**Kick-off: mobile workbench with lockable drawers, open shelves and tool walls**

Fitters in repair halls carry tools to the machine and work on the floor. They need one bench that rolls to the job, stands firm and locks up afterwards. Plan for 1,500 a year.

**Size and mass**
- Work surface at least 1,000 x 600 mm, 900 to 1,150 mm above the floor.
- At most 1,400 mm long with everything on it, and 800 mm wide when rolling straight, for 900 mm doorways.
- At most 200 kg empty.

**Loads**
- 700 kg at rest, counting top, drawers and shelves together; 450 kg at walking pace.
- Concrete floors dip by up to 3 mm under one wheel.
- It is pushed and pulled from one end, with up to 400 N, and must stay put while someone works on it.

**Storage**
- At least ten drawers of 40 kg each: half for hand tools 50 mm high, half for power tools 120 mm high. A 500 x 300 mm case must lift straight out.
- One full drawer, fully open, must not tip the otherwise empty bench.
- Drawers stay shut in a 2 g stop, yet open with one hand and at most 30 N at the release.
- Locking up takes seconds, not a key for each drawer. A locked drawer resists a 200 N pull.
- Two open shelves for items 500 x 160 mm, 15 kg each, movable in steps of 50 mm or less.
- At least 0.5 m² of hanging surface, 20 kg on each wall. Customers' hooks need 9 mm square holes at 38 mm pitch.

**Environment:** indoors, with oil, damp cleaning and knocks.

We are a workshop equipment maker with cutting, punching, pressing, folding, machining, tube and wire bending, welding, woodworking and coating. Suppliers offer castings, mouldings, extrusions, rubber, springs, plating and hardware.

## Design

**What the bench has to survive**

I take an empty mass of 172 kg. At rest the floor then carries 700 + 172 = 872 kg, and on the move 622 kg. With a dip under one wheel I can't count on four castors. The usual rule of three gives 291 kg each standing and 207 kg rolling. In the worst case two diagonal castors carry everything: 436 kg each at rest.

The other hard case is a sudden stop. A full deep drawer weighs about 47 kg with its box, so at 2 g it pushes outwards with 47 x 19.62 = 922 N. Whatever keeps it shut must hold that and still yield to one finger.

**Where twelve drawers go**

The drawer sets the plan. A 500 x 300 mm case has to rise past the pulls of the drawers above, which stand out 25 mm. Three-quarter slides of 400 mm open 300 mm and leave about 273 mm, which is too little. Full-extension slides open 380 mm and leave 352 mm. I choose a box of 565 x 397 mm on 45 x 400 mm ball slides, rated for 45 kg of contents. One bank is then 592 mm between its side walls and 444 mm deep, including 46 mm behind the drawers for a lock.

Back-to-back banks on the two long sides don't fit. Even with 350 mm drawers, two depths, two lock spaces and two rows of pulls make 842 mm, and no shelf fits. Side-by-side banks on one long side do fit, at about 1,380 mm with the handle. But every drawer would then open over the short tipping arm.

So one bank opens on a long side and the other on the end away from the handle. Behind the long-side bank there is room for a shelf bay 250 mm deep. Perforated walls fill the remaining faces.

Each bank has nine 75 mm cells. The long side takes five shallow and two deep drawers, the end one shallow and four deep. Inside, over a 2 mm liner, they are about 61 and 136 mm deep. The body is 1,135 x 695 mm.

**A welded body under a wooden top**

The body is folded DC01 steel, 1.2 mm for walls and 1.5 mm for the base. A bolted body would ship flat, but uneven floors would work at every joint, so I weld it. At 1,500 a year the perforated walls and slide walls suit a turret punch, which also lances small forms. Plain pieces are laser cut. Both kinds are folded on the press brake, and the end wall's round corner is rolled round a former. The six deep and six shallow fronts come to 18,000 a year, which pays for press tools. So do the latches and lock tabs.

The top rail over the shelf bay has the longest span, 595 mm. With 700 kg spread over the top it carries a strip about 160 mm wide, or 1.4 N/mm. That is 62 N m on a section modulus of about 1,000 mm³, or 62 MPa.

The worktop is MDF, 22 mm plus a 15 mm facing. The screw pilots run through the lower board and the facing covers them. Both boards are routed and sealed, with the glue faces masked. Seven screws hold the top from below.

Two 3 mm S235 channels run the full length between the base's end skirts and carry the castors. These are bought: 125 mm rubber wheels, rated at 250 kg rolling and 500 kg standing. Four swivel castors would let the bench drift, so the far pair is fixed and the pair at the handle swivels and brakes.

The handle is a 35 x 15 x 1.5 mm steel tube with a 600 mm span. For 400 N at the middle, with the ends taken as free to turn, the moment is 60 N m. On 573 mm³ that is 105 MPa.

**Shut, and locked**

A detent that yields to a 30 N hand cannot hold 922 N. I need a positive latch. A 2.5 mm steel bar lies inside each aluminium pull and has a hook at each side. The hooks sit 1.5 mm behind small strikes lanced from the slide walls. The pivot is level with the strikes, so a pull on the drawer doesn't turn the latch. Fingers taking hold of the pull lift the bar 9 degrees and the hooks drop about 2 mm clear. At 2 g each hook carries 461 N on 2.5 x 1.2 mm, or 154 MPa.

Twelve cylinder locks would mean twelve turns of a key. Instead each bank has one cylinder, a rod to the rear and an upright bar behind the drawers. A quarter turn lets the bar fall 11.4 mm by its own weight, and a catch for each drawer drops into a tab that stands out behind its floor, and reaches 5 mm below the tab's top face. A drawer pushed shut after locking lifts the bar by a ramp and is caught. Nothing pierces the drawer's floor or rear wall.

**Hooks and shelves**

The end wall, the panel beside the shelf bay and the wall beside the long-side drawers carry the hook pattern. The panel is recessed 42 mm, so tools up to that depth hang within the outline. The shelves use the same holes. Two tabs enter the end wall, and the other end is screwed to a ledge hooked into the partition.

**Putting it together**

The bar guides go onto the base first. The skins are spot welded while both sides can still be reached. Slide walls and rails follow, MIG welded from inside the drawer openings, then the castor beams below. After powder coating come the castors. Cylinders go in from the front, rods and locking bars through the open top. Then come the shelves, worktop and handle. Slides snap into windows in the walls, and the drawers go in last.

**Check against the brief**

- Work surface: met, 1,135 x 695 mm at 1,005 mm.
- Length: met, 1,257 mm over handle and pulls. Width: met, 720 mm rolling straight. Parked with both swivel castors turned outwards, the brake pedals span about 835 mm.
- Mass: not shown. The 172 kg is assumed; the drawn pieces are to be added up against the 200 kg.
- 700 kg at rest: with the load spread about the middle the castors meet it, even on two. Heaped over one castor, it would overload that one; whether a warning plate will do is still to be asked of the buyer. The body is to be tested; I estimate peaks near 160 MPa at corners. DC01 is only sure to bear 140, so these need thicker sheet or a stronger grade. The cross rails are slotted at mid-span for the lock rods and lean on the worktop there. Full drawers and shelves take 510 kg of the allowance, so the top may then carry only 190 kg.
- 450 kg rolling: to be tested. The rule of three gives 207 of 250 kg, but over a dip two wheels could briefly see 311 kg each, so castors rated for that are needed. Full drawers and shelves, at 510 kg, are too heavy to roll.
- 3 mm dip: to be tested. The worktop helps hold the body against twist, which loads its screws and the lock rails' welded corners.
- Handle: the tube meets 400 N at 105 of S235's 235 MPa. Its feet and the end wall are to be tested.
- Staying put: two braked castors, to be tested.
- Drawers: met for number and size, twelve with 558 mm clear width and 348 mm to lift out past the pulls and rivet tails. The slides are rated for 45 kg of contents; the boxes and side walls are to be tested with 40 kg.
- Tipping: one drawer takes 47 kg x 0.27 m = 13 kg m. The rest of the bench holds with about 165 kg x 0.25 m = 41 kg m. Met by that estimate, to be tested. With several drawers out it is missed: three or four full ones together on the long side would tip the bench, and the model has no interlock. Before release that bank needs one that lets only one drawer open at a time. Still to be worked out are a blocking part for each of its seven drawers, room for it beside the locking bar in the 46 mm behind them, and how it frees the others as a drawer shuts, all within 30 N at the release. It is then to be tried with full drawers.
- 2 g stop: not shown. The 154 MPa assumes that both hooks share evenly, and leaves out the jolt after the 1.5 mm gap. That is to be worked out; the whole latch is to be tested. Release: I estimate 6 to 8 N, and 19 N if the drawer is already being pulled. To be tested.
- Locking: met, two quarter turns for twelve drawers. The 200 N pull is to be tested. A drawer slammed into a locked bank can bend its tab, so the 2 mm tab must be made stiffer.
- Shelves: met for size, with a 595 mm opening and 184 mm clear width, and for 38 mm steps. The handle's backing leaves 13 usable rows. The 15 kg load is to be tested.
- Hanging surface: met, about 0.68 m² without the rows behind the handle. 20 kg on a single hole edge is 196 N on 9 x 1.2 mm, or 18 MPa; the bowing of the sheet is to be tested. Tools on the drawer side can stand out past the pulls; beyond 105 mm they break the 800 mm width, so that wall needs a marked limit. The holes are 9 mm at 38 mm pitch before coating; the hooks' fit is to be tried.
- Oil, damp and knocks: powder-coated steel and sealed MDF, to be tested. Elastic rubber tyres seldom withstand oil, so the castor maker must confirm them or supply polyurethane.

design.py (build123d, millimetres) builds the pieces and their assembly, and ends with product, the parts list, where each made piece names the folder of its shop programs. Its other words: bodies: what moves as one, the first standing still; joins: how the copies of a body hold; joints: a tree, each at 0 in the pose drawn; stops: copies that meet at the end of a range; followers: pushed along until they touch; rolls: how it runs on the floor; springs: their two ends; order: each copy with the way it comes from, and how far; show: about six seconds of the product at work; along: threaded on before the wire is fixed; carries: the load of its use; yearly: how many are made in a year; spec: the ratings, loads, sizes and flows of such a product. Part 1 of 2:

FILE: design.py
from math import radians, sin, sqrt, tan

from build123d import *


# Body: the shelf bay faces -y, the handle +x
L, W = 1135, 695
BOTTOM, SILL, TOP = 158, 198, 968
HIGH = TOP - SILL
T, BASE_T, BEAM_T = 1.2, 1.5, 3  # sheet; inside bend radii are one thickness
LAP, JAMB_LAP = 16, 22  # flanges for spot welds, and the skins' returns behind the slide walls
RELIEF = 3  # a notch reaches this far past a flange's outside
CORNER_R, POST, WIDE_POST, RETURN = 26, 41, 60, 20
RECESS, PARTITION_X, UPRIGHT, BAY_Y = 42, 453, 27, 250
BAY_X0, BAY_X1 = PARTITION_X + T, L - T
BAY_X = (BAY_X0 + BAY_X1) / 2
RAIL_H, RAIL_TOP, RAIL_LIP = 43, 34, 12
SQUARE, PITCH, ROWS, ROW_Z = 9, 38, 18, 241
END_COLUMNS, END_Y, PANEL_COLUMNS, PANEL_X, BAY_COLUMNS = 15, 93, 9, 90, 6

# Worktop
BOARD_T, FACING_T, EDGE_R, TIP_R, SEAM = 22, 15, 3, 5, 1
SCREW_IN, SCREW_HOLE, PILOT = 23, 5.5, 3.4
BACK_SCREWS, LOCK_SCREWS = (110, 560, 1010), (-230, 230)

# Shelves, at any row below the handle's backing: two tabs hook into the end wall's square holes, and the other end is screwed to a ledge that hooks into the partition's
SHELF_Z = [ROW_Z + row * PITCH - SQUARE / 2 for row in (5, 11)]
TAB_SPAN, TAB_W, TAB_DROP = 3 * PITCH, 8, 6
SHELF_Y = END_Y + TAB_SPAN / 2
TRAY_L, TRAY_W, TRAY_H, TRAY_GAP, HEM = 670, 196, 45, 1, 6
STEP_Z, STEP_IN = 12, 6  # the step in the front lip is deep enough for the brake's die
LEDGE, LEDGE_HOOK, LEDGE_SCREW, LEDGE_PILOT, TRAY_HOLE = 32, 7, 22, 3.3, 5.5
MAT_T, MAT_GAP = 2, 2

# Handle
HANDLE_Y, HANDLE_Z = END_Y + (END_COLUMNS - 1) * PITCH / 2, 855
HANDLE_SPAN, HANDLE_OUT, HANDLE_R = 600, 85, 50
TUBE_W, TUBE_H, TUBE_WALL, TUBE_R = 15, 35, 1.5, 7
FOOT_W, FOOT_T, FOOT_HOLES, M6_HOLE, WASHER_T = 20, 4, 80, 6.6, 1.6
BACKING, BACKING_T = (200, 50), 3  # spreads the handle's load over the end wall
M6_NUT_HOLE, M8_NUT_HOLE = 8, 10.5  # take the collars of DIN 929 weld nuts

# Castors: 125 mm wheels, plates with the standard 80 x 60 pattern for M8
CASTOR_H, CASTOR_X, CASTOR_Y, SWIVELLED = 155, 72, 54, -31
WHEEL_D, WHEEL_W, RIM_D, HUB_L, AXLE_D, TRAIL = 125, 38, 92, 44, 10, 38
PLATE, PLATE_T, BOLTS, M8_HOLE, RACE_D = (100, 85), 3, (80, 60), 9, 64
AXLE_Z, CROWN_Z = WHEEL_D / 2 - CASTOR_H, -14
HOUSING_PIN, PEDAL_PIN, PEDAL_W, PEDAL_TURN = (28, 0, -26), (52, 0, -20), 70, 12
BEAM_L, BEAM_W, BEAM_NOTCH = L - T - 2 * BASE_T, 2 * (CASTOR_Y - BASE_T), (21, 19)  # from one of the base's skirts to the other
BEAM_X, WHEELBASE = (L - T) / 2, L - 2 * CASTOR_X

# Drawer banks, with x across, y inward from the face
DRAWER_W, DRAWER_D, CELL, CELLS, CELL_Z, GAP = 565, 397, 75, 9, SILL + 3, 1.5
FLOOR_Z, RIM_Z, FRONT_W, FRONT_D, LINER_T, CORNER_GAP = 6, 70, 584, 22, 2, 0.2
SLIDE_L, SLIDE_H, SLIDE_Y, SLIDE_Z, STAGE = 400, 45, 24, 27.5, 190
SLIDE_T = 13.5  # with its sprung bayonets a 12.7 slide takes 12.7 to 14.4; it is drawn filling the gap
MOUNTS, WINDOW, BAYONET, BARB = (50, 335), (36, 14), 7, 0.7  # the windows that a 45 x 400 bayonet slide hooks into
SIDE, JAMB = DRAWER_W / 2, DRAWER_W / 2 + SLIDE_T
BANK_D, JAMB_Y, JAMB_X = W - BAY_Y - T, 76, L - WIDE_POST + RELIEF
WALL_Z = CELL_Z + SLIDE_Z + CELLS * CELL / 2  # a slide wall's rows lie evenly about its middle, so it serves either side
WALL_H, TONGUES, TONGUE_W, WELD_HOLE, SLOT_PLAY = 2 * (WALL_Z - SILL), (90, 330), 20, 7, 0.3
PULL_L, PULL_OUT, PULL_H, PULL_LIP, PULL_T, PULL_Z = 570, 25, 44, 26, 2, 72
PULL_RIVETS, PULL_HOLE_Z, RIVET_HOLE, FRONT_HOLE = (-245, 245), 36, 4.3, 5  # for 4 mm rivets, with room for the coat

# Drawer latch: a lift bar in the pull with a hook at each side, about its pivot
LATCH_T, LATCH_Y, LATCH_Z, LIFT = 2.5, 14, SLIDE_Z + CELL / 2, 9  # the pivot is level with the strikes, so no pull on the drawer turns it
ARM_X, ARM_LOW, SHANK_TOP, BOSS = FRONT_W / 2 - T - 0.4, -8, -1.5, 5.5
WEB_Y, WEB_TOP, STRIP_Y, STRIP_Z, STRIP_L = -18, 1.8, -34.5, -13, 530
STRIKE_Y, STRIKE_W, STRIKE_L = 38, 16, 11
BARB_Y, BARB_TOP, NOSE = STRIKE_Y + STRIKE_W / 2 + GAP - LATCH_Y, 2.8, (47, -4)
PIVOT_D, PIVOT_CORE, SHOULDER_D, SHOULDER_L = 4, 3.3, 5.5, 2  # DIN 923 M4 x 2
SPRING_Y, SPRING_D, SPRING_WIRE, SPRING_COILS, SPRING_FREE, PEG = -28.5, 6, 0.5, 8, 22, (4.5, 1.2)
SPRING_Z = STRIP_Z + LATCH_T
SPRING_L = PULL_Z - PULL_T - LATCH_Z - SPRING_Z

# Central lock; the hole is the standard 19 mm with flats 16 apart
LOCK_Z, LOCK_RAIL_Z, BARREL_D, BARREL_FLATS, BARREL_L, PLUG_D, TAIL_D = 925, 877, 19, 16, 30, 13, 16
ROD_D, ROD_Y, ROD_END, ROD_R, THROW, CRANK_Y, PIN_D, PIN_Y = 8, 36, 431, 12, 14, 399, 3, 44
CRANK_TURN = 100  # unlocked, the crank holds the bar up 10 degrees past dead centre; a quarter turn lets it down
CRANK_Z = THROW * sin(radians(CRANK_TURN))
BAR_DROP = CRANK_Z - THROW * sin(radians(CRANK_TURN - 90))
CROSS_Y, CROSS_Z, CROSS_END, PLAY = 372, 885, 443, 0.4
BAR_T, BAR_X, BAR_W, BAR_Y, SPINE_Y, BAR_FOOT, LUG = 3, -16, 44, 439, 418.5, 13, 24
GUIDE_Y, GUIDE_H, GUIDE_SIDE, GUIDE_FOOT = 420, 22, 13, 22
HORN_W, HORN_GAP = 12, 4  # the raised bar's horn stands this far under the worktop
BAR_TOP = LOCK_Z + CRANK_Z + ROD_D / 2 + BAR_T
CATCH_Y, CATCH_Z, CATCH_W, CATCH_H, CATCH_RAMP, CATCH_THROAT = 400, FLOOR_Z + 6.4, 10, 18, 6.5, 8  # each catch drops 5 into a tab behind a drawer
CATCH_X = BAR_X + BAR_T / 2
LOCK_TAB, LOCK_TAB_T, LOCK_TAB_END, EYE, EYE_WEB = (32, 47), 2, 417, (14, 15), 4

LOW = (Align.MIN, Align.MIN)
UP, DOWN = (Align.CENTER, Align.CENTER, Align.MIN), (Align.CENTER, Align.CENTER, Align.MAX)


def bent(plane, corners, start, end, t=T, radii=None, hem=0):
    """Sheet folded along a line of corners, with the metal on the line's left, from start to end along the third axis."""
    way, corners = sum(plane.z_dir), [Vector(corner) for corner in corners]
    with BuildPart() as sheet:
        with BuildSketch(plane.offset(way * start)):
            with BuildLine():
                here, legs = corners[0], []
                for a, b, c, radius in zip(corners, corners[1:], corners[2:], radii or [2 * t] * len(corners)):
                    into, out = (b - a).normalized(), (c - b).normalized()
                    setback = radius * tan(radians(into.get_angle(out)) / 2)
                    legs.append(Line(here, b - into * setback))
                    here = b + out * setback
                    TangentArc(b - into * setback, here, tangent=into)
                legs.append(Line(here, corners[-1]))
                for leg, tip, turn in ((legs[0], 0, -1), (legs[-1], 1, 1)) if hem else ():
                    curl = JernArc(leg @ tip, turn * (leg % tip), 1.5 * t, turn * 180)
                    Line(curl @ 1, curl @ 1 + hem * (curl % 1))
                offset(amount=t, side=Side.LEFT)
            make_face()
        extrude(amount=way * (end - start))
    return sheet.part


def pan(length, width, height, hem=0):
    """Four sides folded up from a floor, about its middle; the sides at x are hemmed."""
    x, y, rim = length / 2, width / 2, height - (1.5 * T if hem else 0)
    with BuildPart() as folded:
        add(bent(Plane.XZ, [(-x, rim), (-x, 0), (x, 0), (x, rim)], 2 * T - y, y - 2 * T, hem=hem))
        add(bent(Plane.YZ, [(-y, height), (-y, 0), (y, 0), (y, height)], 2 * T - x, x - 2 * T))
    return folded.part


def perforation(plane, first, low, columns):
    """Where a tool wall has its square holes, from its first column and lowest row."""
    return Locations(*[plane.location * Pos(first + i * PITCH, low + j * PITCH) for i in range(columns) for j in range(ROWS)])


def bolt_holes():
    return GridLocations(*BOLTS, 2, 2)


def windows():
    """Where the bayonets of a slide hook in, along a sketch's x."""
    return Locations(*[(SLIDE_Y + y, 0) for y in MOUNTS])


# ---- Places

BANKS = [Location((JAMB_X - JAMB, W, 0), (0, 0, 180)), Location((0, JAMB_Y + JAMB, 0), (0, 0, -90))]
SHALLOW = [(0, cell) for cell in range(4, CELLS)] + [(1, CELLS - 1)]
DEEP = [(0, 1), (0, 3), (1, 1), (1, 3), (1, 5), (1, 7)]  # bank and upper cell
DRAWERS = [BANKS[bank] * Pos(0, 0, CELL_Z + cell * CELL) for bank, cell in SHALLOW + DEEP]
HANDS = [Rot(0, 0, 0), Rot(0, 180, 0)]  # right and left
SLIDES = [drawer * Pos(0, SLIDE_Y, SLIDE_Z) * hand * Pos(JAMB, 0, 0) for drawer in DRAWERS for hand in HANDS]
FLOORS = [place * Pos(0, 0, FLOOR_Z - CELL * (n >= len(SHALLOW))) for n, place in enumerate(DRAWERS)]
LATCHES = [drawer * Pos(0, LATCH_Y, LATCH_Z) for drawer in DRAWERS]
WALLS = [bank * Pos(0, 0, WALL_Z) * hand * Pos(JAMB, 0, 0) for bank in BANKS for hand in HANDS]
STRIKES = [(0, STRIKE_Y, CELL_Z + cell * CELL + LATCH_Z - WALL_Z) for cell in range(CELLS)]
LOCKS = [bank * Pos(0, 0, LOCK_Z) for bank in BANKS]
CASTORS = [Pos(BEAM_X + s * WHEELBASE / 2, y, CASTOR_H) for s in (-1, 1) for y in (CASTOR_Y, W - CASTOR_Y)]
FORKS = [place * Rot(0, 0, SWIVELLED) for place in CASTORS[2:]]
WHEELS = [place * Pos(0, 0, AXLE_Z) for place in CASTORS[:2]] + [place * Pos(TRAIL, 0, AXLE_Z) for place in FORKS]
CASTOR_BOLTS = [place * hole for place in CASTORS for hole in bolt_holes()]
HANDLE_FEET = [Pos(L, HANDLE_Y + s * HANDLE_SPAN / 2, HANDLE_Z) for s in (-1, 1)]
HANDLE_SCREWS = [foot * Location((0, 0, s * FOOT_HOLES / 2), (0, 90, 0)) for foot in HANDLE_FEET for s in (-1, 1)]
LEDGES = [Pos(BAY_X0, SHELF_Y, z) for z in SHELF_Z]
TOP_SCREWS = [Pos(x, SCREW_IN) for x in BACK_SCREWS] + [bank * Pos(x, SCREW_IN) for bank in BANKS for x in LOCK_SCREWS]


# ---- Body

def make_base():
    low, far, jamb, corner = BOTTOM - SILL, L - T, T + RELIEF, CORNER_R - T - 2 * BASE_T
    with BuildPart() as base:
        add(bent(Plane.YZ, [(W / 2, 0), (0, 0), (0, low)], POST - RELIEF, JAMB_X, BASE_T))
        add(bent(Plane.YZ, [(W, low), (W, 0), (W / 2, 0)], POST - RELIEF, JAMB_X + jamb, BASE_T))
        add(bent(Plane.XZ, [(L / 2, 0), (0, 0), (0, low)], JAMB_Y - jamb, JAMB_Y + 2 * JAMB + jamb, BASE_T))
        add(bent(Plane.XZ, [(far, low), (far, 0), (L / 2, 0)], CORNER_R, W - CORNER_R, BASE_T))
        with BuildSketch(), Locations((L - CORNER_R, CORNER_R)):  # the floor runs on into the round post
            Circle(corner)
            Rectangle(WIDE_POST, corner, align=Align.MAX)
        extrude(amount=-BASE_T)
        with BuildSketch():  # slots place the slide walls
            with Locations(*[bank * Pos(s * (JAMB + T / 2), y) for bank in BANKS for s in (-1, 1) for y in TONGUES]):
                Rectangle(T + SLOT_PLAY, TONGUE_W + 2 * SLOT_PLAY)
        extrude(amount=-BASE_T, mode=Mode.SUBTRACT)
    return base.part


def make_castor_beam():
    y, high = BEAM_W / 2, SILL - BASE_T - CASTOR_H
    with BuildPart() as beam:
        add(bent(Plane.YZ, [(-y, high - 2 * BASE_T), (-y, 0), (y, 0), (y, high)], -BEAM_L / 2, BEAM_L / 2, BEAM_T))
        chamfer(beam.edges().filter_by(Axis.Y).group_by(Axis.Z)[-1], BASE_T)  # clears the skirts' bends
        with Locations((0, -y, 0)), GridLocations(BEAM_L, 0, 2, 1):  # clears the posts
            Box(2 * BEAM_NOTCH[0], 2 * BEAM_NOTCH[1], high, align=UP, mode=Mode.SUBTRACT)
        with GridLocations(WHEELBASE, 0, 2, 1), bolt_holes():
            Hole(M8_NUT_HOLE / 2)
    return beam.part


def make_end_wall():
    jamb = JAMB_X + T - L
    with BuildPart() as wall:
        add(bent(Plane.XY, [(-WIDE_POST, RETURN), (-WIDE_POST, 0), (0, 0), (0, W), (jamb, W), (jamb, W - JAMB_LAP)], 0, TOP - BOTTOM, radii=[2 * T, CORNER_R, 2 * T, 2 * T]))
        with Locations((-WIDE_POST, 0, 0), (jamb, W - JAMB_LAP, 0)):  # the returns stand on the base
            Box(RELIEF, JAMB_LAP, SILL - BOTTOM, align=Align.MIN, mode=Mode.SUBTRACT)
        with perforation(Plane.YZ, END_Y, ROW_Z - BOTTOM, END_COLUMNS):
            Box(SQUARE, SQUARE, 4 * T, mode=Mode.SUBTRACT)
        with Locations(*[Pos(-L, 0, -BOTTOM) * screw for screw in HANDLE_SCREWS]):
            Hole(M6_NUT_HOLE / 2, 2 * T)
    return wall.part


def make_corner_post():
    jamb = JAMB_Y - T
    with BuildPart() as post:
        add(bent(Plane.XY, [(JAMB_LAP, jamb), (0, jamb), (0, 0), (POST, 0), (POST, RECESS + T)], 0, TOP - BOTTOM))
        with Locations((POST - RELIEF, 0, 0), (0, jamb - RELIEF, 0)):  # the returns stand on the base
            Box(POST, JAMB_Y, SILL - BOTTOM, align=Align.MIN, mode=Mode.SUBTRACT)
    return post.part


def make_tool_panel():
    width = PARTITION_X - POST
    with BuildPart() as panel:
        add(bent(Plane.XY, [(width, T - LAP), (width, T), (0, T), (0, T - LAP)], 0, HIGH))
        with Locations((0, RAIL_TOP + T - RECESS, HIGH)):  # room for the top rail
            Box(2 * L, LAP, 2 * RELIEF, align=(Align.CENTER, Align.MAX, Align.CENTER), mode=Mode.SUBTRACT)
        with perforation(Plane.XZ, PANEL_X - POST, ROW_Z - SILL, PANEL_COLUMNS):
            Box(SQUARE, SQUARE, 4 * T, mode=Mode.SUBTRACT)
    return panel.part


def make_partition():
    with BuildPart() as wall:
        add(bent(Plane.XY, [(LAP, W - T), (0, W - T), (0, 0), (UPRIGHT, 0), (UPRIGHT, RETURN)], 0, HIGH))
        with Locations((0, 0, HIGH - RAIL_H)):  # room for the top rail
            Box(UPRIGHT, RAIL_TOP, RAIL_H, align=Align.MIN, mode=Mode.SUBTRACT)
        with perforation(Plane.YZ, END_Y - PITCH, ROW_Z - SILL, BAY_COLUMNS):
            Box(SQUARE, SQUARE, 4 * T, mode=Mode.SUBTRACT)
    return wall.part


def make_bay_back():
    width = BAY_X1 - BAY_X0
    return bent(Plane.XY, [(0, LAP), (0, 0), (width, 0), (width, LAP)], 0, HIGH)


def make_front_wall():
    x, y = JAMB_X - 2 * JAMB - T, JAMB_Y + 2 * JAMB + T - W
    with BuildPart() as wall:
        add(bent(Plane.XY, [(x, -JAMB_LAP), (x, 0), (0, 0), (0, y), (JAMB_LAP, y)], 0, TOP - BOTTOM))
        with Locations((POST - RELIEF, -JAMB_LAP, 0), (0, y + RELIEF - JAMB_LAP, 0)):  # stands on the base
            Box(L, JAMB_LAP, SILL - BOTTOM, align=Align.MIN, mode=Mode.SUBTRACT)
        with perforation(Plane.XZ, PANEL_X, ROW_Z - BOTTOM, PANEL_COLUMNS):
            Box(SQUARE, SQUARE, 4 * T, mode=Mode.SUBTRACT)
    return wall.part


def make_top_rail():
    with BuildPart() as rail:
        add(bent(Plane.YZ, [(RAIL_TOP, 0), (0, 0), (0, -RAIL_H), (RAIL_LIP, -RAIL_H)], 0, L - WIDE_POST - POST))
        with Locations(*[(x - POST, SCREW_IN) for x in BACK_SCREWS]):
            Hole(SCREW_HOLE / 2, 2 * T)
    return rail.part


def plain_wall(depth):  # serves either side, upside down on the left
    with BuildPart() as wall:
        add(bent(Plane.XY, [(LAP, depth), (0, depth), (0, 2 * T)], -WALL_H / 2, WALL_H / 2))
        with BuildSketch(Plane.YZ), Locations(*[(y, 0) for y in TONGUES]):
            Rectangle(TONGUE_W, WALL_H + 4 * BASE_T)
        extrude(amount=T)
        with BuildSketch(Plane.YZ), GridLocations(0, CELL, 1, CELLS + 1):
            with Locations((T + JAMB_LAP / 2, 0)):  # plug welded to the skin's return
                Circle(WELD_HOLE / 2)
            with windows():
                Rectangle(*WINDOW)
        extrude(amount=T, mode=Mode.SUBTRACT)
    return wall.part


def slide_wall(depth):
    """The latches catch behind the edges of strikes that are lanced from the wall."""
    with BuildPart() as wall:
        add(plain_wall(depth))
        with Locations(*STRIKES):
            Box(4 * T, STRIKE_W, STRIKE_L, align=UP, mode=Mode.SUBTRACT)
            with Locations((T / 2, 0, 0)):
                Box(STRIKE_L, STRIKE_W, T, align=(Align.MAX, Align.CENTER, Align.CENTER))
    return wall.part


def make_slide_wall():
    return slide_wall(BANK_D)


def make_end_slide_wall():
    return slide_wall(PARTITION_X)


def make_lock_rail():
    low = LOCK_RAIL_Z - TOP
    with BuildPart() as rail:
        add(bent(Plane.YZ, [(RAIL_TOP, 0), (0, 0), (0, low), (RAIL_LIP, low)], 2 * T - JAMB, JAMB - 2 * T))
        add(bent(Plane.XY, [(-JAMB, RAIL_TOP), (-JAMB, 0), (JAMB, 0), (JAMB, RAIL_TOP)], low + 2 * T, -2 * T))  # laps on the slide walls
        with Locations((0, RAIL_TOP, 0)):  # beyond the bends the top flange meets the laps; both corners are MIG welded and sanded flush
            Box(2 * (JAMB - T - CORNER_GAP), RAIL_TOP - 2 * T, T, align=(Align.CENTER, Align.MAX, Align.MAX))
            with Locations((0, 0, -T - CORNER_GAP)), GridLocations(2 * JAMB - T, 0, 2, 1):
                Box(T, RAIL_TOP - 2 * T, T, align=(Align.CENTER, Align.MAX, Align.MAX))
        with Locations(*[(x, SCREW_IN) for x in LOCK_SCREWS]):
            Hole(SCREW_HOLE / 2, 2 * T)
        with BuildSketch(Plane.XZ):
            with Locations((0, LOCK_Z - TOP)):
                Circle(BARREL_D / 2 + 0.2)
                Rectangle(BARREL_FLATS + 0.4, 2 * BARREL_D, mode=Mode.INTERSECT)
        extrude(amount=-T, mode=Mode.SUBTRACT)
    return rail.part


def bar_slot():
    """The angle of the locking bar with its play."""
    with BuildSketch() as slot, Locations((BAR_X - PLAY, BAR_Y + PLAY)):
        Rectangle(BAR_W + 2 * PLAY, BAR_T + 2 * PLAY, align=(Align.MIN, Align.MAX))
        Rectangle(BAR_T + 2 * PLAY, BAR_Y - SPINE_Y + 2 * PLAY, align=(Align.MIN, Align.MAX))
        Rectangle(3 * BAR_T, 3 * BAR_T, align=(Align.MIN, Align.MAX))
    return slot.sketch


def make_bar_guide():  # stands on the base and holds the foot of the locking bar
    t, x0, x1 = BAR_T, BAR_X - GUIDE_SIDE, BAR_X + BAR_W + GUIDE_SIDE
    with BuildPart() as guide:
        add(bent(Plane.XZ, [(x0 - GUIDE_FOOT, 0), (x0, 0), (x0, GUIDE_H), (x1, GUIDE_H), (x1, 0), (x1 + GUIDE_FOOT, 0)], GUIDE_Y, CROSS_END, t, [2 * t, t, t, 2 * t]))
        extrude(bar_slot(), 2 * GUIDE_H, mode=Mode.SUBTRACT)
    return guide.part


def make_cross_rail():  # carries the worktop, the lock rod and the head of the locking bar
    low, web = CROSS_Z - TOP, CROSS_Y + T
    with BuildPart() as rail:
        add(bent(Plane.YZ, [(CROSS_Y - RAIL_TOP, -T), (CROSS_Y, -T), (CROSS_Y, low), (CROSS_END, low)], 2 * T - JAMB, JAMB - 2 * T, radii=[T, 2 * T]))
        add(bent(Plane.XY, [(JAMB, web - RETURN), (JAMB, web), (-JAMB, web), (-JAMB, web - RETURN)], low + 2 * T, -2 * T))  # laps on the slide walls
        with BuildSketch(Plane.XZ):
            SlotCenterToCenter(2 * (TOP - LOCK_Z), ROD_D + PLAY, rotation=90)
        extrude(amount=-CROSS_END, mode=Mode.SUBTRACT)
        with BuildSketch():  # guides the bar, and lets its catches pass freely
            add(bar_slot())
            with Locations((CATCH_X, SPINE_Y + BAR_T)):
                Rectangle(3 * BAR_T, SPINE_Y - CATCH_Y + 2 * BAR_T, align=(Align.CENTER, Align.MAX))
        extrude(amount=low, mode=Mode.SUBTRACT)
    return rail.part


# ---- Worktop

def board(thickness):
    with BuildPart() as blank:
        with BuildSketch() as plan:
            Rectangle(L, W, align=LOW)
            fillet(plan.vertices().sort_by_distance((L, 0, 0))[1:], TIP_R)
            fillet(plan.vertices().sort_by_distance((L, 0, 0))[0], CORNER_R)
        extrude(amount=thickness)
    return blank.part


def make_worktop():
    with BuildPart() as top:
        add(board(BOARD_T))
        fillet(top.edges().group_by(Axis.Z)[0], EDGE_R)
        chamfer(top.edges().group_by(Axis.Z)[-1], SEAM)
        with Locations(*TOP_SCREWS):
            Hole(PILOT / 2)
    return top.part


def make_worktop_facing():
    with BuildPart() as top:
        add(board(FACING_T))
        fillet(top.edges().group_by(Axis.Z)[-1], EDGE_R)
    return top.part

# ---- Shelves

def make_tray():  # about the end wall's inner face
    t, y, rim, end = BASE_T, TRAY_W / 2, TRAY_H - 1.5 * BASE_T, -TRAY_GAP - TRAY_L
    with BuildPart() as tray:
        add(bent(Plane.YZ, [(-y, rim), (-y, STEP_Z + STEP_IN), (STEP_IN - y, STEP_Z), (STEP_IN - y, 0), (y, 0), (y, rim)], end + 2 * t, -TRAY_GAP, t, [2 * t, t, 2 * t, 2 * t], HEM))
        add(bent(Plane.XZ, [(end, TRAY_H), (end, 0), (end / 2, 0)], STEP_IN - y + 2.5 * t, y - 2.5 * t, t))
        with GridLocations(0, TAB_SPAN, 1, 2):
            add(bent(Plane.XZ, [(-LEDGE, 0), (T + t, 0), (T + t, -TAB_DROP)], -TAB_W / 2, TAB_W / 2, t, [t]))
        with Locations((BAY_X0 + LEDGE_SCREW - BAY_X1, 0)):
            Hole(TRAY_HOLE / 2)
    return tray.part


def make_ledge():  # hangs from the row above its shelf
    t = BASE_T
    x, seat = t - T / 2, PITCH - sqrt(t ** 2 - (T / 2) ** 2)  # the hooks' bends straddle the partition's edge
    setback = t * tan(radians(135 / 2))
    peak = Vector(x, seat + setback)
    tip = peak + Vector(-1, -1).normalized() * (setback + LEDGE_HOOK)
    with BuildPart() as ledge:
        add(bent(Plane.XZ, [(x, seat - 2 * t), (x, -t), (LEDGE, -t)], -TRAY_W / 2, TRAY_W / 2, t))
        with GridLocations(0, TAB_SPAN, 1, 2):
            add(bent(Plane.XZ, [tip, peak, (x, PITCH / 2)], -TAB_W / 2, TAB_W / 2, t, [t]))
        with Locations((LEDGE_SCREW, 0)):
            Hole(LEDGE_PILOT / 2)
    return ledge.part


def make_tray_mat():
    with BuildPart() as mat:
        with BuildSketch():
            RectangleRounded(TRAY_L - 8, TRAY_W - STEP_IN - 12, MAT_GAP)
            with Locations((BAY_X0 + LEDGE_SCREW - BAY_X1 + TRAY_GAP + TRAY_L / 2, -STEP_IN / 2)):  # room for the screw's head
                Circle(TRAY_HOLE, mode=Mode.SUBTRACT)
        extrude(amount=MAT_T)
    return mat.part


def make_bay_mat():
    x0, x1, back = PARTITION_X + UPRIGHT + MAT_GAP, L - WIDE_POST - MAT_GAP, BAY_Y - MAT_GAP
    with BuildPart() as mat:
        with BuildSketch() as plan:
            with Locations((BAY_X0 + MAT_GAP - BAY_X, RETURN + MAT_GAP)):
                Rectangle(BAY_X1 - BAY_X0 - 2 * MAT_GAP, back - RETURN - MAT_GAP, align=LOW)
            with Locations((x0 - BAY_X, 2 * MAT_GAP)):
                Rectangle(x1 - x0, RETURN, align=LOW)
            fillet(plan.vertices(), MAT_GAP)
        extrude(amount=MAT_T)
    return mat.part


# ---- Handle

def make_handle():
    y = HANDLE_SPAN / 2
    with BuildPart() as handle:
        with BuildLine():
            FilletPolyline((0, -y), (HANDLE_OUT, -y), (HANDLE_OUT, y), (0, y), radius=HANDLE_R)
        with BuildSketch(Plane.YZ):
            with Locations((-y, 0)):
                RectangleRounded(TUBE_W, TUBE_H, TUBE_R)
                RectangleRounded(TUBE_W - 2 * TUBE_WALL, TUBE_H - 2 * TUBE_WALL, TUBE_R - TUBE_WALL, mode=Mode.SUBTRACT)
        sweep()
    return handle.part


def make_handle_plate():
    with BuildPart() as plate:
        with BuildSketch():
            SlotCenterToCenter(FOOT_HOLES, FOOT_W)
        extrude(amount=FOOT_T)
        with GridLocations(FOOT_HOLES, 0, 2, 1):
            Hole(M6_HOLE / 2)
        Hole(FOOT_T / 2)  # vents the tube
    return plate.part


def make_handle_backing():
    with BuildPart() as plate:
        with BuildSketch():
            RectangleRounded(*BACKING, 2 * BACKING_T)
        extrude(amount=-BACKING_T)
        with GridLocations(FOOT_HOLES, 0, 2, 1):
            Hole(M6_NUT_HOLE / 2)
    return plate.part


# ---- Drawers, about the foot of their upper cell

def pull_holes():
    return Locations(*[Location((x, 0, PULL_Z - PULL_HOLE_Z), (90, 0, 0)) for x in PULL_RIVETS])


def drawer(cells):
    floor = FLOOR_Z - (cells - 1) * CELL
    with BuildPart() as box:
        with Locations((0, T + DRAWER_D / 2, floor)):
            add(pan(DRAWER_W, DRAWER_D, RIM_Z - floor, HEM))
            with Locations((0, 0, 2 * T)):  # above the bends the walls meet, and the corners are welded
                with GridLocations(DRAWER_W - T, 0, 2, 1):
                    Box(T, DRAWER_D - 2 * (T + CORNER_GAP), RIM_Z - floor - 3.5 * T, align=UP)
                with GridLocations(0, DRAWER_D - T, 1, 2):
                    Box(DRAWER_W - 2 * (T + CORNER_GAP), T, RIM_Z - floor - 2 * T, align=UP)
        with BuildSketch(Plane.YZ), Locations((0, SLIDE_Z)), windows():
            Rectangle(*WINDOW)
        extrude(amount=SIDE, both=True, mode=Mode.SUBTRACT)
        with pull_holes():
            Hole(RIVET_HOLE / 2, 3 * T)
    return box.part


def drawer_front(cells):
    """The latch's arms rest on the notched upper corners, and turn in the ears of the side flanges."""
    low, high, x, notch, rest = GAP - (cells - 1) * CELL, CELL - GAP, FRONT_W / 2, ARM_X - LATCH_T - GAP, LATCH_Z + ARM_LOW
    with BuildPart() as front:
        add(bent(Plane.YZ, [(RAIL_LIP, high), (0, high), (0, low), (RAIL_LIP, low)], -notch, notch))
        add(bent(Plane.XY, [(-x, FRONT_D), (-x, 0), (x, 0), (x, FRONT_D)], low + 3 * T, rest))
        with Locations((0, LATCH_Y, LATCH_Z)):
            with GridLocations(FRONT_W - T, 0, 2, 1):
                Box(T, 2 * (FRONT_D - LATCH_Y), -2 * ARM_LOW)
            Cylinder((SHOULDER_D + PLAY) / 2, FRONT_W, rotation=(0, 90, 0), mode=Mode.SUBTRACT)
        with pull_holes():
            Hole(FRONT_HOLE / 2)
    return front.part


def make_shallow_drawer():
    return drawer(1)


def make_deep_drawer():
    return drawer(2)


def make_shallow_front():
    return drawer_front(1)


def make_deep_front():
    return drawer_front(2)


def make_pull():
    with BuildPart() as pull:
        add(bent(Plane.YZ, [(0, -PULL_H), (0, 0), (-PULL_OUT, 0), (-PULL_OUT, -PULL_LIP)], -PULL_L / 2, PULL_L / 2, PULL_T, [1.5 * PULL_T, 3.5 * PULL_T]))
        fillet(pull.edges().filter_by(Axis.X).filter_by_position(Axis.Z, -PULL_H, -PULL_LIP), 0.4 * PULL_T)
        with Locations((0, LATCH_Y + SPRING_Y + SPRING_D / 2 + 0.75 * PULL_T, -PULL_T)):  # this bead and the lip seat the latch's spring
            Cylinder(PULL_T / 2, PULL_L, rotation=(0, 90, 0))
        with Locations(Pos(0, 0, -PULL_Z)), pull_holes():
            Hole(RIVET_HOLE / 2)
    return pull.part


def latch_bar():
    """The fingers lift the strip as they take hold of the pull, and both hooks drop clear of their strikes."""
    t, root, clear = LATCH_T, -2 * BOSS, STRIKE_Y - STRIKE_W / 2 - LATCH_Y - 4
    with BuildPart() as bar:
        add(bent(Plane.XY, [(-ARM_X, root), (-ARM_X, WEB_Y - t), (ARM_X, WEB_Y - t), (ARM_X, root)], ARM_LOW, WEB_TOP, t))
        add(bent(Plane.YZ, [(STRIP_Y, STRIP_Z), (WEB_Y, STRIP_Z), (WEB_Y, 0)], -STRIP_L / 2, STRIP_L / 2, t))
        with BuildSketch(Plane.YZ.offset(ARM_X)) as hook:  # boss, shank, barb and its lead-in
            Polygon((root, ARM_LOW), (BARB_Y + t, ARM_LOW), (NOSE[0], NOSE[1] - 2), NOSE, (BARB_Y + t, BARB_TOP), (BARB_Y, BARB_TOP), (BARB_Y, SHANK_TOP),
                    (clear, SHANK_TOP), (PIVOT_D, BOSS), (-PIVOT_D, BOSS), (root, WEB_TOP), align=None)
            fillet(hook.vertices().sort_by(Axis.X)[2:], 0.8)
            Circle(PIVOT_CORE / 2, mode=Mode.SUBTRACT)
        mirror(extrude(amount=-t), about=Plane.YZ)
    return bar.part


def make_latch():
    with BuildPart() as latch:
        add(latch_bar())
        Cylinder(PIVOT_D / 2, FRONT_W, rotation=(0, 90, 0), mode=Mode.SUBTRACT)
        with Locations((0, SPRING_Y, STRIP_Z)):  # a half-sheared peg seats the spring
            Cylinder(PEG[0] / 2, LATCH_T + PEG[1], align=UP)
            Cylinder(PEG[0] / 2, PEG[1], align=UP, mode=Mode.SUBTRACT)
    return latch.part


def make_latch_spring():
    with BuildPart() as spring:
        Cylinder(SPRING_D / 2, SPRING_L, align=UP)
        Hole(SPRING_D / 2 - SPRING_WIRE)
    return spring.part


def make_liner():
    with BuildPart() as liner:
        with BuildSketch():
            RectangleRounded(DRAWER_W - 12, DRAWER_D - 12, 5)
        extrude(amount=LINER_T)
    return liner.part


# ---- Central lock

def make_lock_tab():  # under a drawer's floor, about its rear end
    with BuildPart() as tab:
        with BuildSketch():
            RectangleRounded(*LOCK_TAB, EYE_WEB, align=(Align.CENTER, Align.MAX))
            with Locations((0, -EYE_WEB)):
                RectangleRounded(*EYE, LOCK_TAB_T / 2, align=(Align.CENTER, Align.MAX), mode=Mode.SUBTRACT)
        extrude(amount=-LOCK_TAB_T)
    return tab.part


def make_locking_bar():
    """It hangs on the crank by its lug, so a drawer that is shut after locking lifts it by a catch's ramp and is caught."""
    t, top, back = BAR_T, BAR_TOP - SILL, CATCH_Y + CATCH_W
    with BuildPart() as bar:
        add(bent(Plane.XY, [(BAR_X + BAR_W, BAR_Y), (BAR_X, BAR_Y), (BAR_X, SPINE_Y)], BAR_FOOT, top - 3 * t, t))
        add(bent(Plane.YZ, [(BAR_Y, top - LUG), (BAR_Y, top), (BAR_Y - LUG, top)], BAR_X + 3 * t, BAR_X + BAR_W, t))
        with BuildSketch(Plane.YZ.offset(BAR_X)):
            with Locations(*[(0, CELL_Z - SILL + CATCH_Z + cell * CELL) for cell in range(CELLS)]):
                Polygon((CATCH_Y, CATCH_H), (CATCH_Y, CATCH_RAMP), (back - 1, 0), (back, 0), (back, CATCH_THROAT), (SPINE_Y, CATCH_THROAT), (SPINE_Y, CATCH_H), align=None)
            with Locations((SPINE_Y, top - 3 * t)):  # the horn meets the worktop before the foot can jump out of its guide
                Rectangle(HORN_W, TOP - HORN_GAP - BAR_TOP + 3 * t, align=LOW)
        extrude(amount=t)
    return bar.part


def make_lock_rod():
    with BuildPart() as rod:
        with BuildLine():
            FilletPolyline((0, ROD_Y), (0, CRANK_Y), (THROW, CRANK_Y + THROW), (THROW, ROD_END), radius=ROD_R)
        with BuildSketch(Plane.XZ.offset(-ROD_Y)):
            Circle(ROD_D / 2)
        sweep()
        with Locations(Location((0, PIN_Y, 0), (0, 90 + CRANK_TURN, 0))):
            Hole(PIN_D / 2)
    return rod.part


# ---- Bought: cylinder lock with a forked tail, along +y from the face

def make_lock_barrel():
    with BuildPart() as barrel:
        with BuildSketch(Plane.XZ):
            Circle(BARREL_D / 2)
            Rectangle(BARREL_FLATS, BARREL_D, mode=Mode.INTERSECT)
        extrude(amount=-BARREL_L)
        Cone(11.5, 10.5, 2.5, rotation=(90, 0, 0), align=UP)
        Cylinder(PLUG_D / 2 + 0.05, 3 * BARREL_L, rotation=(90, 0, 0), mode=Mode.SUBTRACT)
    return barrel.part


def make_lock_plug():
    with BuildPart() as plug:
        with BuildSketch(Plane.XZ.offset(2.5)):
            Circle(PLUG_D / 2)
        extrude(amount=-PIN_Y)
        with BuildSketch(Plane.XZ.offset(-BARREL_L - 0.2)):
            Circle(TAIL_D / 2)
        extrude(amount=BARREL_L - PIN_Y - ROD_D)
        Box(2.2, 32, 7.7, mode=Mode.SUBTRACT)  # keyway
        with BuildSketch(Plane.XZ.offset(-ROD_Y)):  # the rod lies in the fork
            with Locations((0, ROD_D)):
                SlotCenterToCenter(2 * ROD_D, ROD_D + 0.1, rotation=90)
        extrude(amount=-BARREL_L, mode=Mode.SUBTRACT)
        with Locations(Location((0, PIN_Y, 0), (0, 90, 0))):
            Hole(PIN_D / 2)
    return plug.part


def make_lock_key():
    with BuildPart() as key:
        with BuildSketch(Plane.YZ):
            with Locations((-14, 0)):
                Circle(11)
            with Locations((-20, 0)):
                Circle(2.5, mode=Mode.SUBTRACT)
            Rectangle(32, 7.5)
        extrude(amount=1, both=True)
    return key.part


def hexagon_nut(flats, bore, height):
    with BuildPart() as nut:
        with BuildSketch():
            RegularPolygon(flats / 2, 6, major_radius=False)
            Circle(bore / 2, mode=Mode.SUBTRACT)
        extrude(amount=height)
    return nut.part


def make_lock_nut():
    return hexagon_nut(22, BARREL_D, 3)


def make_spring_pin():
    return Cylinder(PIN_D / 2, TAIL_D)


# ---- Bought: ball slide, its back on x = 0, running along y

def rail(height, web, lips, start):
    way = 1 if web < lips else -1
    return bent(Plane.XZ, [(-lips, -way * height / 2), (-web, -way * height / 2), (-web, way * height / 2), (-lips, way * height / 2)], 0, SLIDE_L - start)


def bayonets():
    """A pad in each window reaches forward behind the sheet, and a barb springs in at the window's rear end."""
    y = (WINDOW[0] - SLOT_PLAY) / 2
    with BuildPart() as pair:
        with BuildSketch(), Locations(*[(0, mount) for mount in MOUNTS]):
            Polygon((0, -y), (T, -y), (T, -y - BAYONET), (2 * T, -y - BAYONET), (2 * T, -y / 2), (0, -y / 2), align=None)
            Polygon((0, y / 2), (BARB, y), (0, y), align=None)
        extrude(amount=(WINDOW[1] - SLOT_PLAY) / 2, both=True)
    return pair.part


def ball_rows(height):
    """Two caged rows of balls inside a rail of that height, drawn as bars."""
    with BuildPart() as rows:
        with BuildSketch(Plane.XZ):
            with Locations((-7.6, 0)), GridLocations(0, height - 2 * T - 2.5, 1, 2):
                Rectangle(3, 2.5)
        extrude(amount=3 - SLIDE_L)
    return rows.part


def make_cabinet_rail():
    with BuildPart() as outer:
        add(rail(SLIDE_H, 0, 10.9, 0))
        add(bayonets())
        add(ball_rows(SLIDE_H))
        with Locations((0, SLIDE_L - 3, -8)):  # rear stop
            Box(SLIDE_T - 0.5, 3, 16, align=(Align.MAX, Align.MIN, Align.MIN))
    return outer.part


def make_middle_rail():
    with BuildPart() as middle:
        add(rail(37.4, 3.4, 11.3, 3))
        add(ball_rows(37.4))
    return middle.part


def make_drawer_rail():
    with BuildPart() as inner:
        add(rail(29.8, SLIDE_T, 5.2, 3))
        with Locations(Location((-SLIDE_T, 0, 0), (0, 180, 0))):
            add(bayonets())
    return inner.part


# ---- Bought: castors, hanging from z = 0 and trailing to +x

def axle():
    """The axle bolt with its nut and the two pressed thread guards."""
    with BuildPart() as bolt:
        Cylinder(AXLE_D / 2, HUB_L + 22, rotation=(90, 0, 0))
        with Locations(*[Location((0, -s * HUB_L / 2, 0), (s * 90, 0, 0)) for s in (-1, 1)]):
            Cone(35, 30, 3, align=DOWN)
            Cone(18, 15, 2, align=UP)
            with Locations((0, 0, PLATE_T)):
                add(hexagon_nut(15, AXLE_D, 5))
    return bolt.part


def make_fixed_fork():
    x, y, leg, tip = PLATE[0] / 2, PLATE[1] / 2, HUB_L / 2 + PLATE_T, AXLE_Z - 14
    with BuildPart() as fork:
        add(bent(Plane.YZ, [(leg, tip), (leg, -60), (y, -30), (y, 0), (-y, 0), (-y, -30), (-leg, -60), (-leg, tip)], -x, x, PLATE_T, [3.5] * 6))
        with BuildSketch(Plane.XZ) as side:
            Polygon((-x, 0), (-x, -6), (-30, -32), (-28, -60), (-18, -74), (-15, tip), (15, tip), (18, -74), (28, -60), (30, -32), (x, -6), (x, 0), align=None)
            fillet(side.vertices().group_by(Axis.Y)[0], 13)
        extrude(amount=y, both=True, mode=Mode.INTERSECT)
        with BuildSketch(Plane.YZ):  # a pressed rib down each leg
            Polygon((y - 1, -7), (y + 2, -10), (y + 2, -31), (leg + 2, -64), (leg - 1, -72), (leg - 1, -60), (y - 1, -30), align=None)
            mirror(about=Plane.YZ)
        extrude(amount=18, both=True)
        with bolt_holes():
            Hole(M8_HOLE / 2, PLATE_T)
        with Locations((0, 0, AXLE_Z)):
            add(axle())
    return fork.part


def make_swivel_plate():
    with BuildPart() as plate:
        with BuildSketch():
            RectangleRounded(*PLATE, 8)
            with bolt_holes():
                Circle(M8_HOLE / 2, mode=Mode.SUBTRACT)
        extrude(amount=-PLATE_T)
        Cylinder(RACE_D / 2, -CROWN_Z - 0.1, align=DOWN)  # ball race
        fillet(plate.edges().group_by(Axis.Z)[0], 4)
        Cylinder(6, 18, align=DOWN)  # king pin
        with Locations((0, 0, CROWN_Z - 4)):
            Cylinder(10, 3, align=DOWN)
    return plate.part


def make_swivel_fork():
    y, tip = HUB_L / 2, AXLE_Z - 14
    with BuildPart() as fork:
        with BuildSketch(Plane.XY.offset(CROWN_Z)):  # one skirt wraps round the front and runs on into the legs
            Circle(y + PLATE_T)
            Rectangle(2 * TRAIL, 2 * (y + PLATE_T), align=(Align.MIN, Align.CENTER))
            Circle(y, mode=Mode.SUBTRACT)
            Rectangle(2 * TRAIL, 2 * y, align=(Align.MIN, Align.CENTER), mode=Mode.SUBTRACT)
        extrude(amount=tip - CROWN_Z)
        with BuildSketch(Plane.XZ) as side:
            Polygon((-26, CROWN_Z), (-26, -36), (-8, -66), (TRAIL - 14, tip), (TRAIL + 14, tip), (TRAIL + 12, -45), (TRAIL, -34), (TRAIL - 8, CROWN_Z), align=None)
            fillet(side.vertices().group_by(Axis.Y)[0], 13)
        extrude(amount=HUB_L, both=True, mode=Mode.INTERSECT)
        with BuildSketch(Plane.XY.offset(CROWN_Z)):  # crown
            Circle(RACE_D / 2)
            Circle(6.1, mode=Mode.SUBTRACT)
        extrude(amount=-3.9)
        with Locations((TRAIL, 0, AXLE_Z)):
            add(axle())
        with Locations(HOUSING_PIN):
            Cylinder(3, HUB_L + 13, rotation=(90, 0, 0))
    return fork.part


def make_brake_housing():
    y = HUB_L / 2 + PLATE_T
    with BuildPart() as housing:
        with BuildSketch(Plane.XZ) as cheek:
            Polygon((20, -18), (20, -36), (46, -42), (60, -30), (60, CROWN_Z), (30, CROWN_Z), align=None)
            fillet(cheek.vertices(), 5)
        extrude(amount=y + 2, both=True)
        Box(4 * RACE_D, 2 * y, 2 * RACE_D, mode=Mode.SUBTRACT)
        with Locations(PEDAL_PIN):
            Cylinder(3, 2 * y + 7, rotation=(90, 0, 0))
        with Locations(HOUSING_PIN):
            Cylinder(3, 2 * RACE_D, rotation=(90, 0, 0), mode=Mode.SUBTRACT)
    return housing.part


def make_brake_pedal():
    with BuildPart() as pedal:
        with BuildSketch(Plane.XZ) as side:
            Polygon((66, -7), (66, -26), (120, -26), (120, -21), (76, -7), align=None)
            fillet(side.vertices(), 2)
        extrude(amount=PEDAL_W / 2, both=True)
        with BuildSketch():
            RectangleRounded(2 * 120, PEDAL_W, 6)
        extrude(amount=-PEDAL_W, mode=Mode.INTERSECT)
        with Locations((71, 0, -8)), GridLocations(0, PEDAL_W - 6, 1, 2):  # an ear at each upper corner
            Cylinder(4, 5, rotation=(90, 0, 0))
        with BuildSketch(Plane.XZ):  # hinge lug and brake shoe
            Polygon((46, -14), (46, -26), (60, -27), (66, -32), (72, -34), (72, -14), align=None)
        extrude(amount=HUB_L / 2 - 0.2, both=True)
        with Locations(PEDAL_PIN):
            Cylinder(3.1, PEDAL_W, rotation=(90, 0, 0), mode=Mode.SUBTRACT)
        with Locations((90, 0, -7)):  # a recess round the release
            Box(26, 34, 8, align=DOWN, mode=Mode.SUBTRACT)
        add(make_brake_release(), mode=Mode.SUBTRACT)
    return pedal.part


def make_brake_release():
    with BuildPart() as release:
        with BuildSketch(Plane.XZ):
            Polygon((77, -10), (77, -26), (84, -30), (101, -30), (101, -44), (106, -44), (106, -26), (95, -26), (95, -15), align=None)
        extrude(amount=10, both=True)
        with Locations((84, 0, -21)):
            Cylinder(2, 30, rotation=(90, 0, 0))
    return release.part


def make_tyre():
    with BuildPart() as tyre:
        Cylinder(WHEEL_D / 2, WHEEL_W, rotation=(90, 0, 0))
        fillet(tyre.edges().filter_by(GeomType.CIRCLE), 11)
        Cylinder(RIM_D / 2, WHEEL_W, rotation=(90, 0, 0), mode=Mode.SUBTRACT)
        Cylinder(RIM_D / 2 + 4, 12, rotation=(90, 0, 0), mode=Mode.SUBTRACT)
    return tyre.part


def make_wheel_hub():
    rim, y, bore = RIM_D / 2, WHEEL_W / 2, AXLE_D / 2 + 0.1
    with BuildPart() as hub:
        with BuildSketch():
            Polygon((bore, 0), (rim + 4, 0), (rim + 4, 6), (rim, 6), (rim, y), (rim - 8, y), (rim - 10, y - 8), (14, y - 8), (14, y - 0.2), (bore, y - 0.2), align=None)
            mirror(about=Plane.XZ)
        revolve(axis=Axis.Y)
    return hub.part


# ---- Bought: fasteners

def pan_screw(d, length, head, height, point):
    with BuildPart() as screw:
        Cylinder(head / 2, height, align=UP)
        fillet(screw.edges().group_by(Axis.Z)[-1], 0.55 * height)
        Cylinder(d / 2, length, align=DOWN)
        chamfer(screw.edges().group_by(Axis.Z)[0], point)
        with Locations((0, 0, height)), PolarLocations(0, 2, angular_range=180):  # cross recess
            Box(d, d / 5, height, mode=Mode.SUBTRACT)
    return screw.part


def make_handle_screw():
    return pan_screw(6, 16, 12, 4.6, 0.6)


def make_worktop_screw():
    return pan_screw(4.8, 19, 9.1, 4, 1.9)


def make_shelf_screw():
    return pan_screw(4.2, 9.5, 8, 3.5, 1.7)


def make_latch_screw():
    with BuildPart() as screw:
        Cylinder(4.25, 2.4, align=UP)
        Cylinder(SHOULDER_D / 2, SHOULDER_L, align=DOWN)
        Cylinder(PIVOT_D / 2, SHOULDER_L + 5, align=DOWN)
        with Locations((0, 0, 2.4)):  # slot
            Box(10, 1.2, 2.4, mode=Mode.SUBTRACT)
    return screw.part


def make_washer():  # a spring lock washer, pressed flat and without its split
    with BuildPart() as washer:
        Cylinder(5.9, WASHER_T, align=UP)
        Hole(3.05)
    return washer.part


def make_castor_bolt():
    with BuildPart() as bolt:
        with BuildSketch():
            RegularPolygon(6.5, 6, major_radius=False)
        extrude(amount=8.1)
        Cylinder(9, 1.6, align=UP)
        Cylinder(4, 16, align=DOWN)
    return bolt.part


def weld_nut(flats, bore, height, hole):
    with BuildPart() as nut:
        add(hexagon_nut(flats, bore, height))
        Cylinder(hole / 2 - 0.05, 0.8, align=DOWN)  # centring collar
        Hole(bore / 2)
    return nut.part


def make_castor_nut():
    return weld_nut(14, 8, 6.5, M8_NUT_HOLE)


def make_handle_nut():
    return weld_nut(11, 6, 5, M6_NUT_HOLE)

def make_pull_rivet():
    """A 4 mm blind rivet as set."""
    grip = 2 * T + PULL_T
    with BuildPart() as body:
        with BuildSketch(Plane.XZ):
            Polygon((0, 1.7), (0, -grip - 4), (2.1, -grip - 4), (2.9, -grip - 1), (2.9, -grip), (2, -grip), (2, 0), (4.2, 0), (4.2, 0.6), (1.8, 1.7), align=None)
        revolve(axis=Axis.Z)
    return body.part


if __name__ == "__main__":
    def copies(make, places):
        piece = make()
        return [place * piece for place in places]

    shelves = [Pos(BAY_X1, SHELF_Y, z) for z in SHELF_Z]
    assembly = Compound(children=[
        Pos(0, 0, SILL) * make_base(),  # Base-1
        *copies(make_castor_beam, [Pos(BEAM_X, CASTOR_Y, CASTOR_H), Pos(BEAM_X, W - CASTOR_Y, CASTOR_H) * Rot(0, 0, 180)]),  # Castor beam
        *copies(make_castor_nut, [bolt * Pos(0, 0, BEAM_T) for bolt in CASTOR_BOLTS]),  # Castor nut
        *copies(make_bar_guide, [bank * Pos(0, 0, SILL) for bank in BANKS]),  # Bar guide
        Pos(L, 0, BOTTOM) * make_end_wall(),  # End wall-1
        Pos(0, 0, BOTTOM) * make_corner_post(),  # Corner post-1
        Pos(POST, RECESS, SILL) * make_tool_panel(),  # Tool panel-1
        Pos(PARTITION_X, 0, SILL) * make_partition(),  # Partition-1
        Pos(BAY_X0, BAY_Y, SILL) * make_bay_back(),  # Bay back-1
        Pos(0, W, BOTTOM) * make_front_wall(),  # Front wall-1
        Pos(POST, 0, TOP) * make_top_rail(),  # Top rail-1
        *copies(make_slide_wall, WALLS[:2]),  # Slide wall
        *copies(make_end_slide_wall, WALLS[2:]),  # End slide wall
        *copies(make_lock_rail, [bank * Pos(0, 0, TOP) for bank in BANKS]),  # Lock rail
        *copies(make_cross_rail, [bank * Pos(0, 0, TOP) for bank in BANKS]),  # Cross rail
        Pos(0, 0, TOP) * make_worktop(),  # Worktop-1
        Pos(0, 0, TOP + BOARD_T) * make_worktop_facing(),  # Worktop facing-1
        *copies(make_worktop_screw, [screw * Pos(0, 0, TOP - T) * Rot(180, 0, 0) for screw in TOP_SCREWS]),  # Worktop screw
        *copies(make_tray, shelves),  # Tray
        *copies(make_tray_mat, [shelf * Pos(-TRAY_GAP - TRAY_L / 2, STEP_IN / 2, BASE_T) for shelf in shelves]),  # Tray mat
        *copies(make_ledge, LEDGES),  # Ledge
        *copies(make_shelf_screw, [ledge * Pos(LEDGE_SCREW, 0, BASE_T) for ledge in LEDGES]),  # Shelf screw
        Pos(BAY_X, 0, SILL) * make_bay_mat(),  # Bay mat-1
        Pos(L + FOOT_T, HANDLE_Y, HANDLE_Z) * make_handle(),  # Handle-1
        *copies(make_handle_plate, [foot * Rot(0, 90, 0) for foot in HANDLE_FEET]),  # Handle plate
        *copies(make_washer, [screw * Pos(0, 0, FOOT_T) for screw in HANDLE_SCREWS]),  # Washer
        *copies(make_handle_screw, [screw * Pos(0, 0, FOOT_T + WASHER_T) for screw in HANDLE_SCREWS]),  # Handle screw
        *copies(make_handle_backing, [foot * Rot(0, 90, 0) * Pos(0, 0, -T) for foot in HANDLE_FEET]),  # Handle backing
        *copies(make_handle_nut, [screw * Pos(0, 0, -T - BACKING_T) * Rot(180, 0, 0) for screw in HANDLE_SCREWS]),  # Handle nut
        *copies(make_fixed_fork, CASTORS[:2]),  # Fixed fork
        *copies(make_swivel_plate, CASTORS[2:]),  # Swivel plate
        *copies(make_swivel_fork, FORKS),  # Swivel fork
        *copies(make_brake_housing, FORKS),  # Brake housing
        *copies(make_brake_pedal, FORKS),  # Brake pedal
        *copies(make_brake_release, FORKS),  # Brake release
        *copies(make_tyre, WHEELS[:2]),  # Fixed tyre
        *copies(make_wheel_hub, WHEELS[:2]),  # Fixed hub
        *copies(make_tyre, WHEELS[2:]),  # Swivel tyre
        *copies(make_wheel_hub, WHEELS[2:]),  # Swivel hub
        *copies(make_castor_bolt, [bolt * Pos(0, 0, -PLATE_T) * Rot(180, 0, 0) for bolt in CASTOR_BOLTS]),  # Castor bolt
        *copies(make_shallow_drawer, DRAWERS[:len(SHALLOW)]),  # Shallow drawer
        *copies(make_deep_drawer, DRAWERS[len(SHALLOW):]),  # Deep drawer
        *copies(make_shallow_front, DRAWERS[:len(SHALLOW)]),  # Shallow front
        *copies(make_deep_front, DRAWERS[len(SHALLOW):]),  # Deep front
        *copies(make_pull, [place * Pos(0, 0, PULL_Z) for place in DRAWERS]),  # Pull
        *copies(make_pull_rivet, [place * Pos(0, -PULL_T, 0) * hole for place in DRAWERS for hole in pull_holes()]),  # Pull rivet
        *copies(make_latch, LATCHES),  # Latch
        *copies(make_latch_screw, [place * hand * Location((ARM_X + SHOULDER_L, 0, 0), (0, 90, 0)) for place in LATCHES for hand in HANDS]),  # Latch screw
        *copies(make_latch_spring, [place * Pos(0, SPRING_Y, SPRING_Z) for place in LATCHES]),  # Latch spring
        *copies(make_lock_tab, [floor * Pos(CATCH_X, LOCK_TAB_END, 0) for floor in FLOORS]),  # Lock tab
        *copies(make_liner, [floor * Pos(0, T + DRAWER_D / 2, T) for floor in FLOORS]),  # Liner
        *copies(make_cabinet_rail, SLIDES),  # Cabinet rail
        *copies(make_middle_rail, SLIDES),  # Middle rail
        *copies(make_drawer_rail, SLIDES),  # Drawer rail
        *copies(make_lock_barrel, LOCKS),  # Lock barrel
        *copies(make_lock_plug, LOCKS),  # Lock plug
        *copies(make_lock_key, LOCKS),  # Lock key
        *copies(make_lock_nut, [lock * Location((0, T, 0), (-90, 0, 0)) for lock in LOCKS]),  # Lock nut
        *copies(make_lock_rod, [lock * Rot(0, -CRANK_TURN, 0) for lock in LOCKS]),  # Lock rod
        *copies(make_spring_pin, [lock * Location((0, PIN_Y, 0), (0, 90, 0)) for lock in LOCKS]),  # Spring pin
        *copies(make_locking_bar, [bank * Pos(0, 0, SILL) for bank in BANKS]),  # Locking bar
    ])


def named(piece, *numbers):
    return [f"{piece}-{n}" for n in numbers]


def every(piece, count):
    return named(piece, *range(1, count + 1))


def point(place, x=0, y=0, z=0):
    return [round(v, 3) for v in (place * Pos(x, y, z)).position]


def way(place, x=0, y=0, z=0):
    return point(Rot(*place.orientation), x, y, z)


def made(material, finish, *names):
    return {name: {"folder": name.lower().replace(" ", "_"), "material": material, "finish": finish} for name in names}


def put(copies, direction, travel):
    return {"put": copies, "from": direction, "travel": travel}


PAINT, ZINC, ABOVE, BELOW = "#3b3c3e paint", "zinc steel", [0, 0, 1], [0, 0, -1]
SLIDE = {"bought": "ball-bearing tool cabinet slide 45 x 400 with sprung bayonets, 380 travel, a pair for a 565 wide drawer that holds 45 kg", "material": ZINC, "finish": ZINC}
FIXED = {"bought": "heavy fixed castor, elastic rubber 125 x 38 on ball bearings, plate 100 x 85, 250 kg rolling, 500 kg standing"}
SWIVEL = {"bought": "heavy swivel castor with brake, elastic rubber 125 x 38 on ball bearings, plate 100 x 85, 250 kg rolling, 500 kg standing"}
LOCK = {"bought": "cylinder lock 19 x 30 with forked tail, quarter turn, 2 keys"}  # one key is drawn in each
STEEL, TYRE, HUB = {"material": ZINC, "finish": ZINC}, {"material": "rubber", "finish": "black rubber"}, {"material": "PP", "finish": "#a9b4b8 plastic"}


def thread(male, d, pitch, start, end):
    return {"threads": [{"male": male, "d": d, "pitch": pitch, "from": start, "to": end}]}
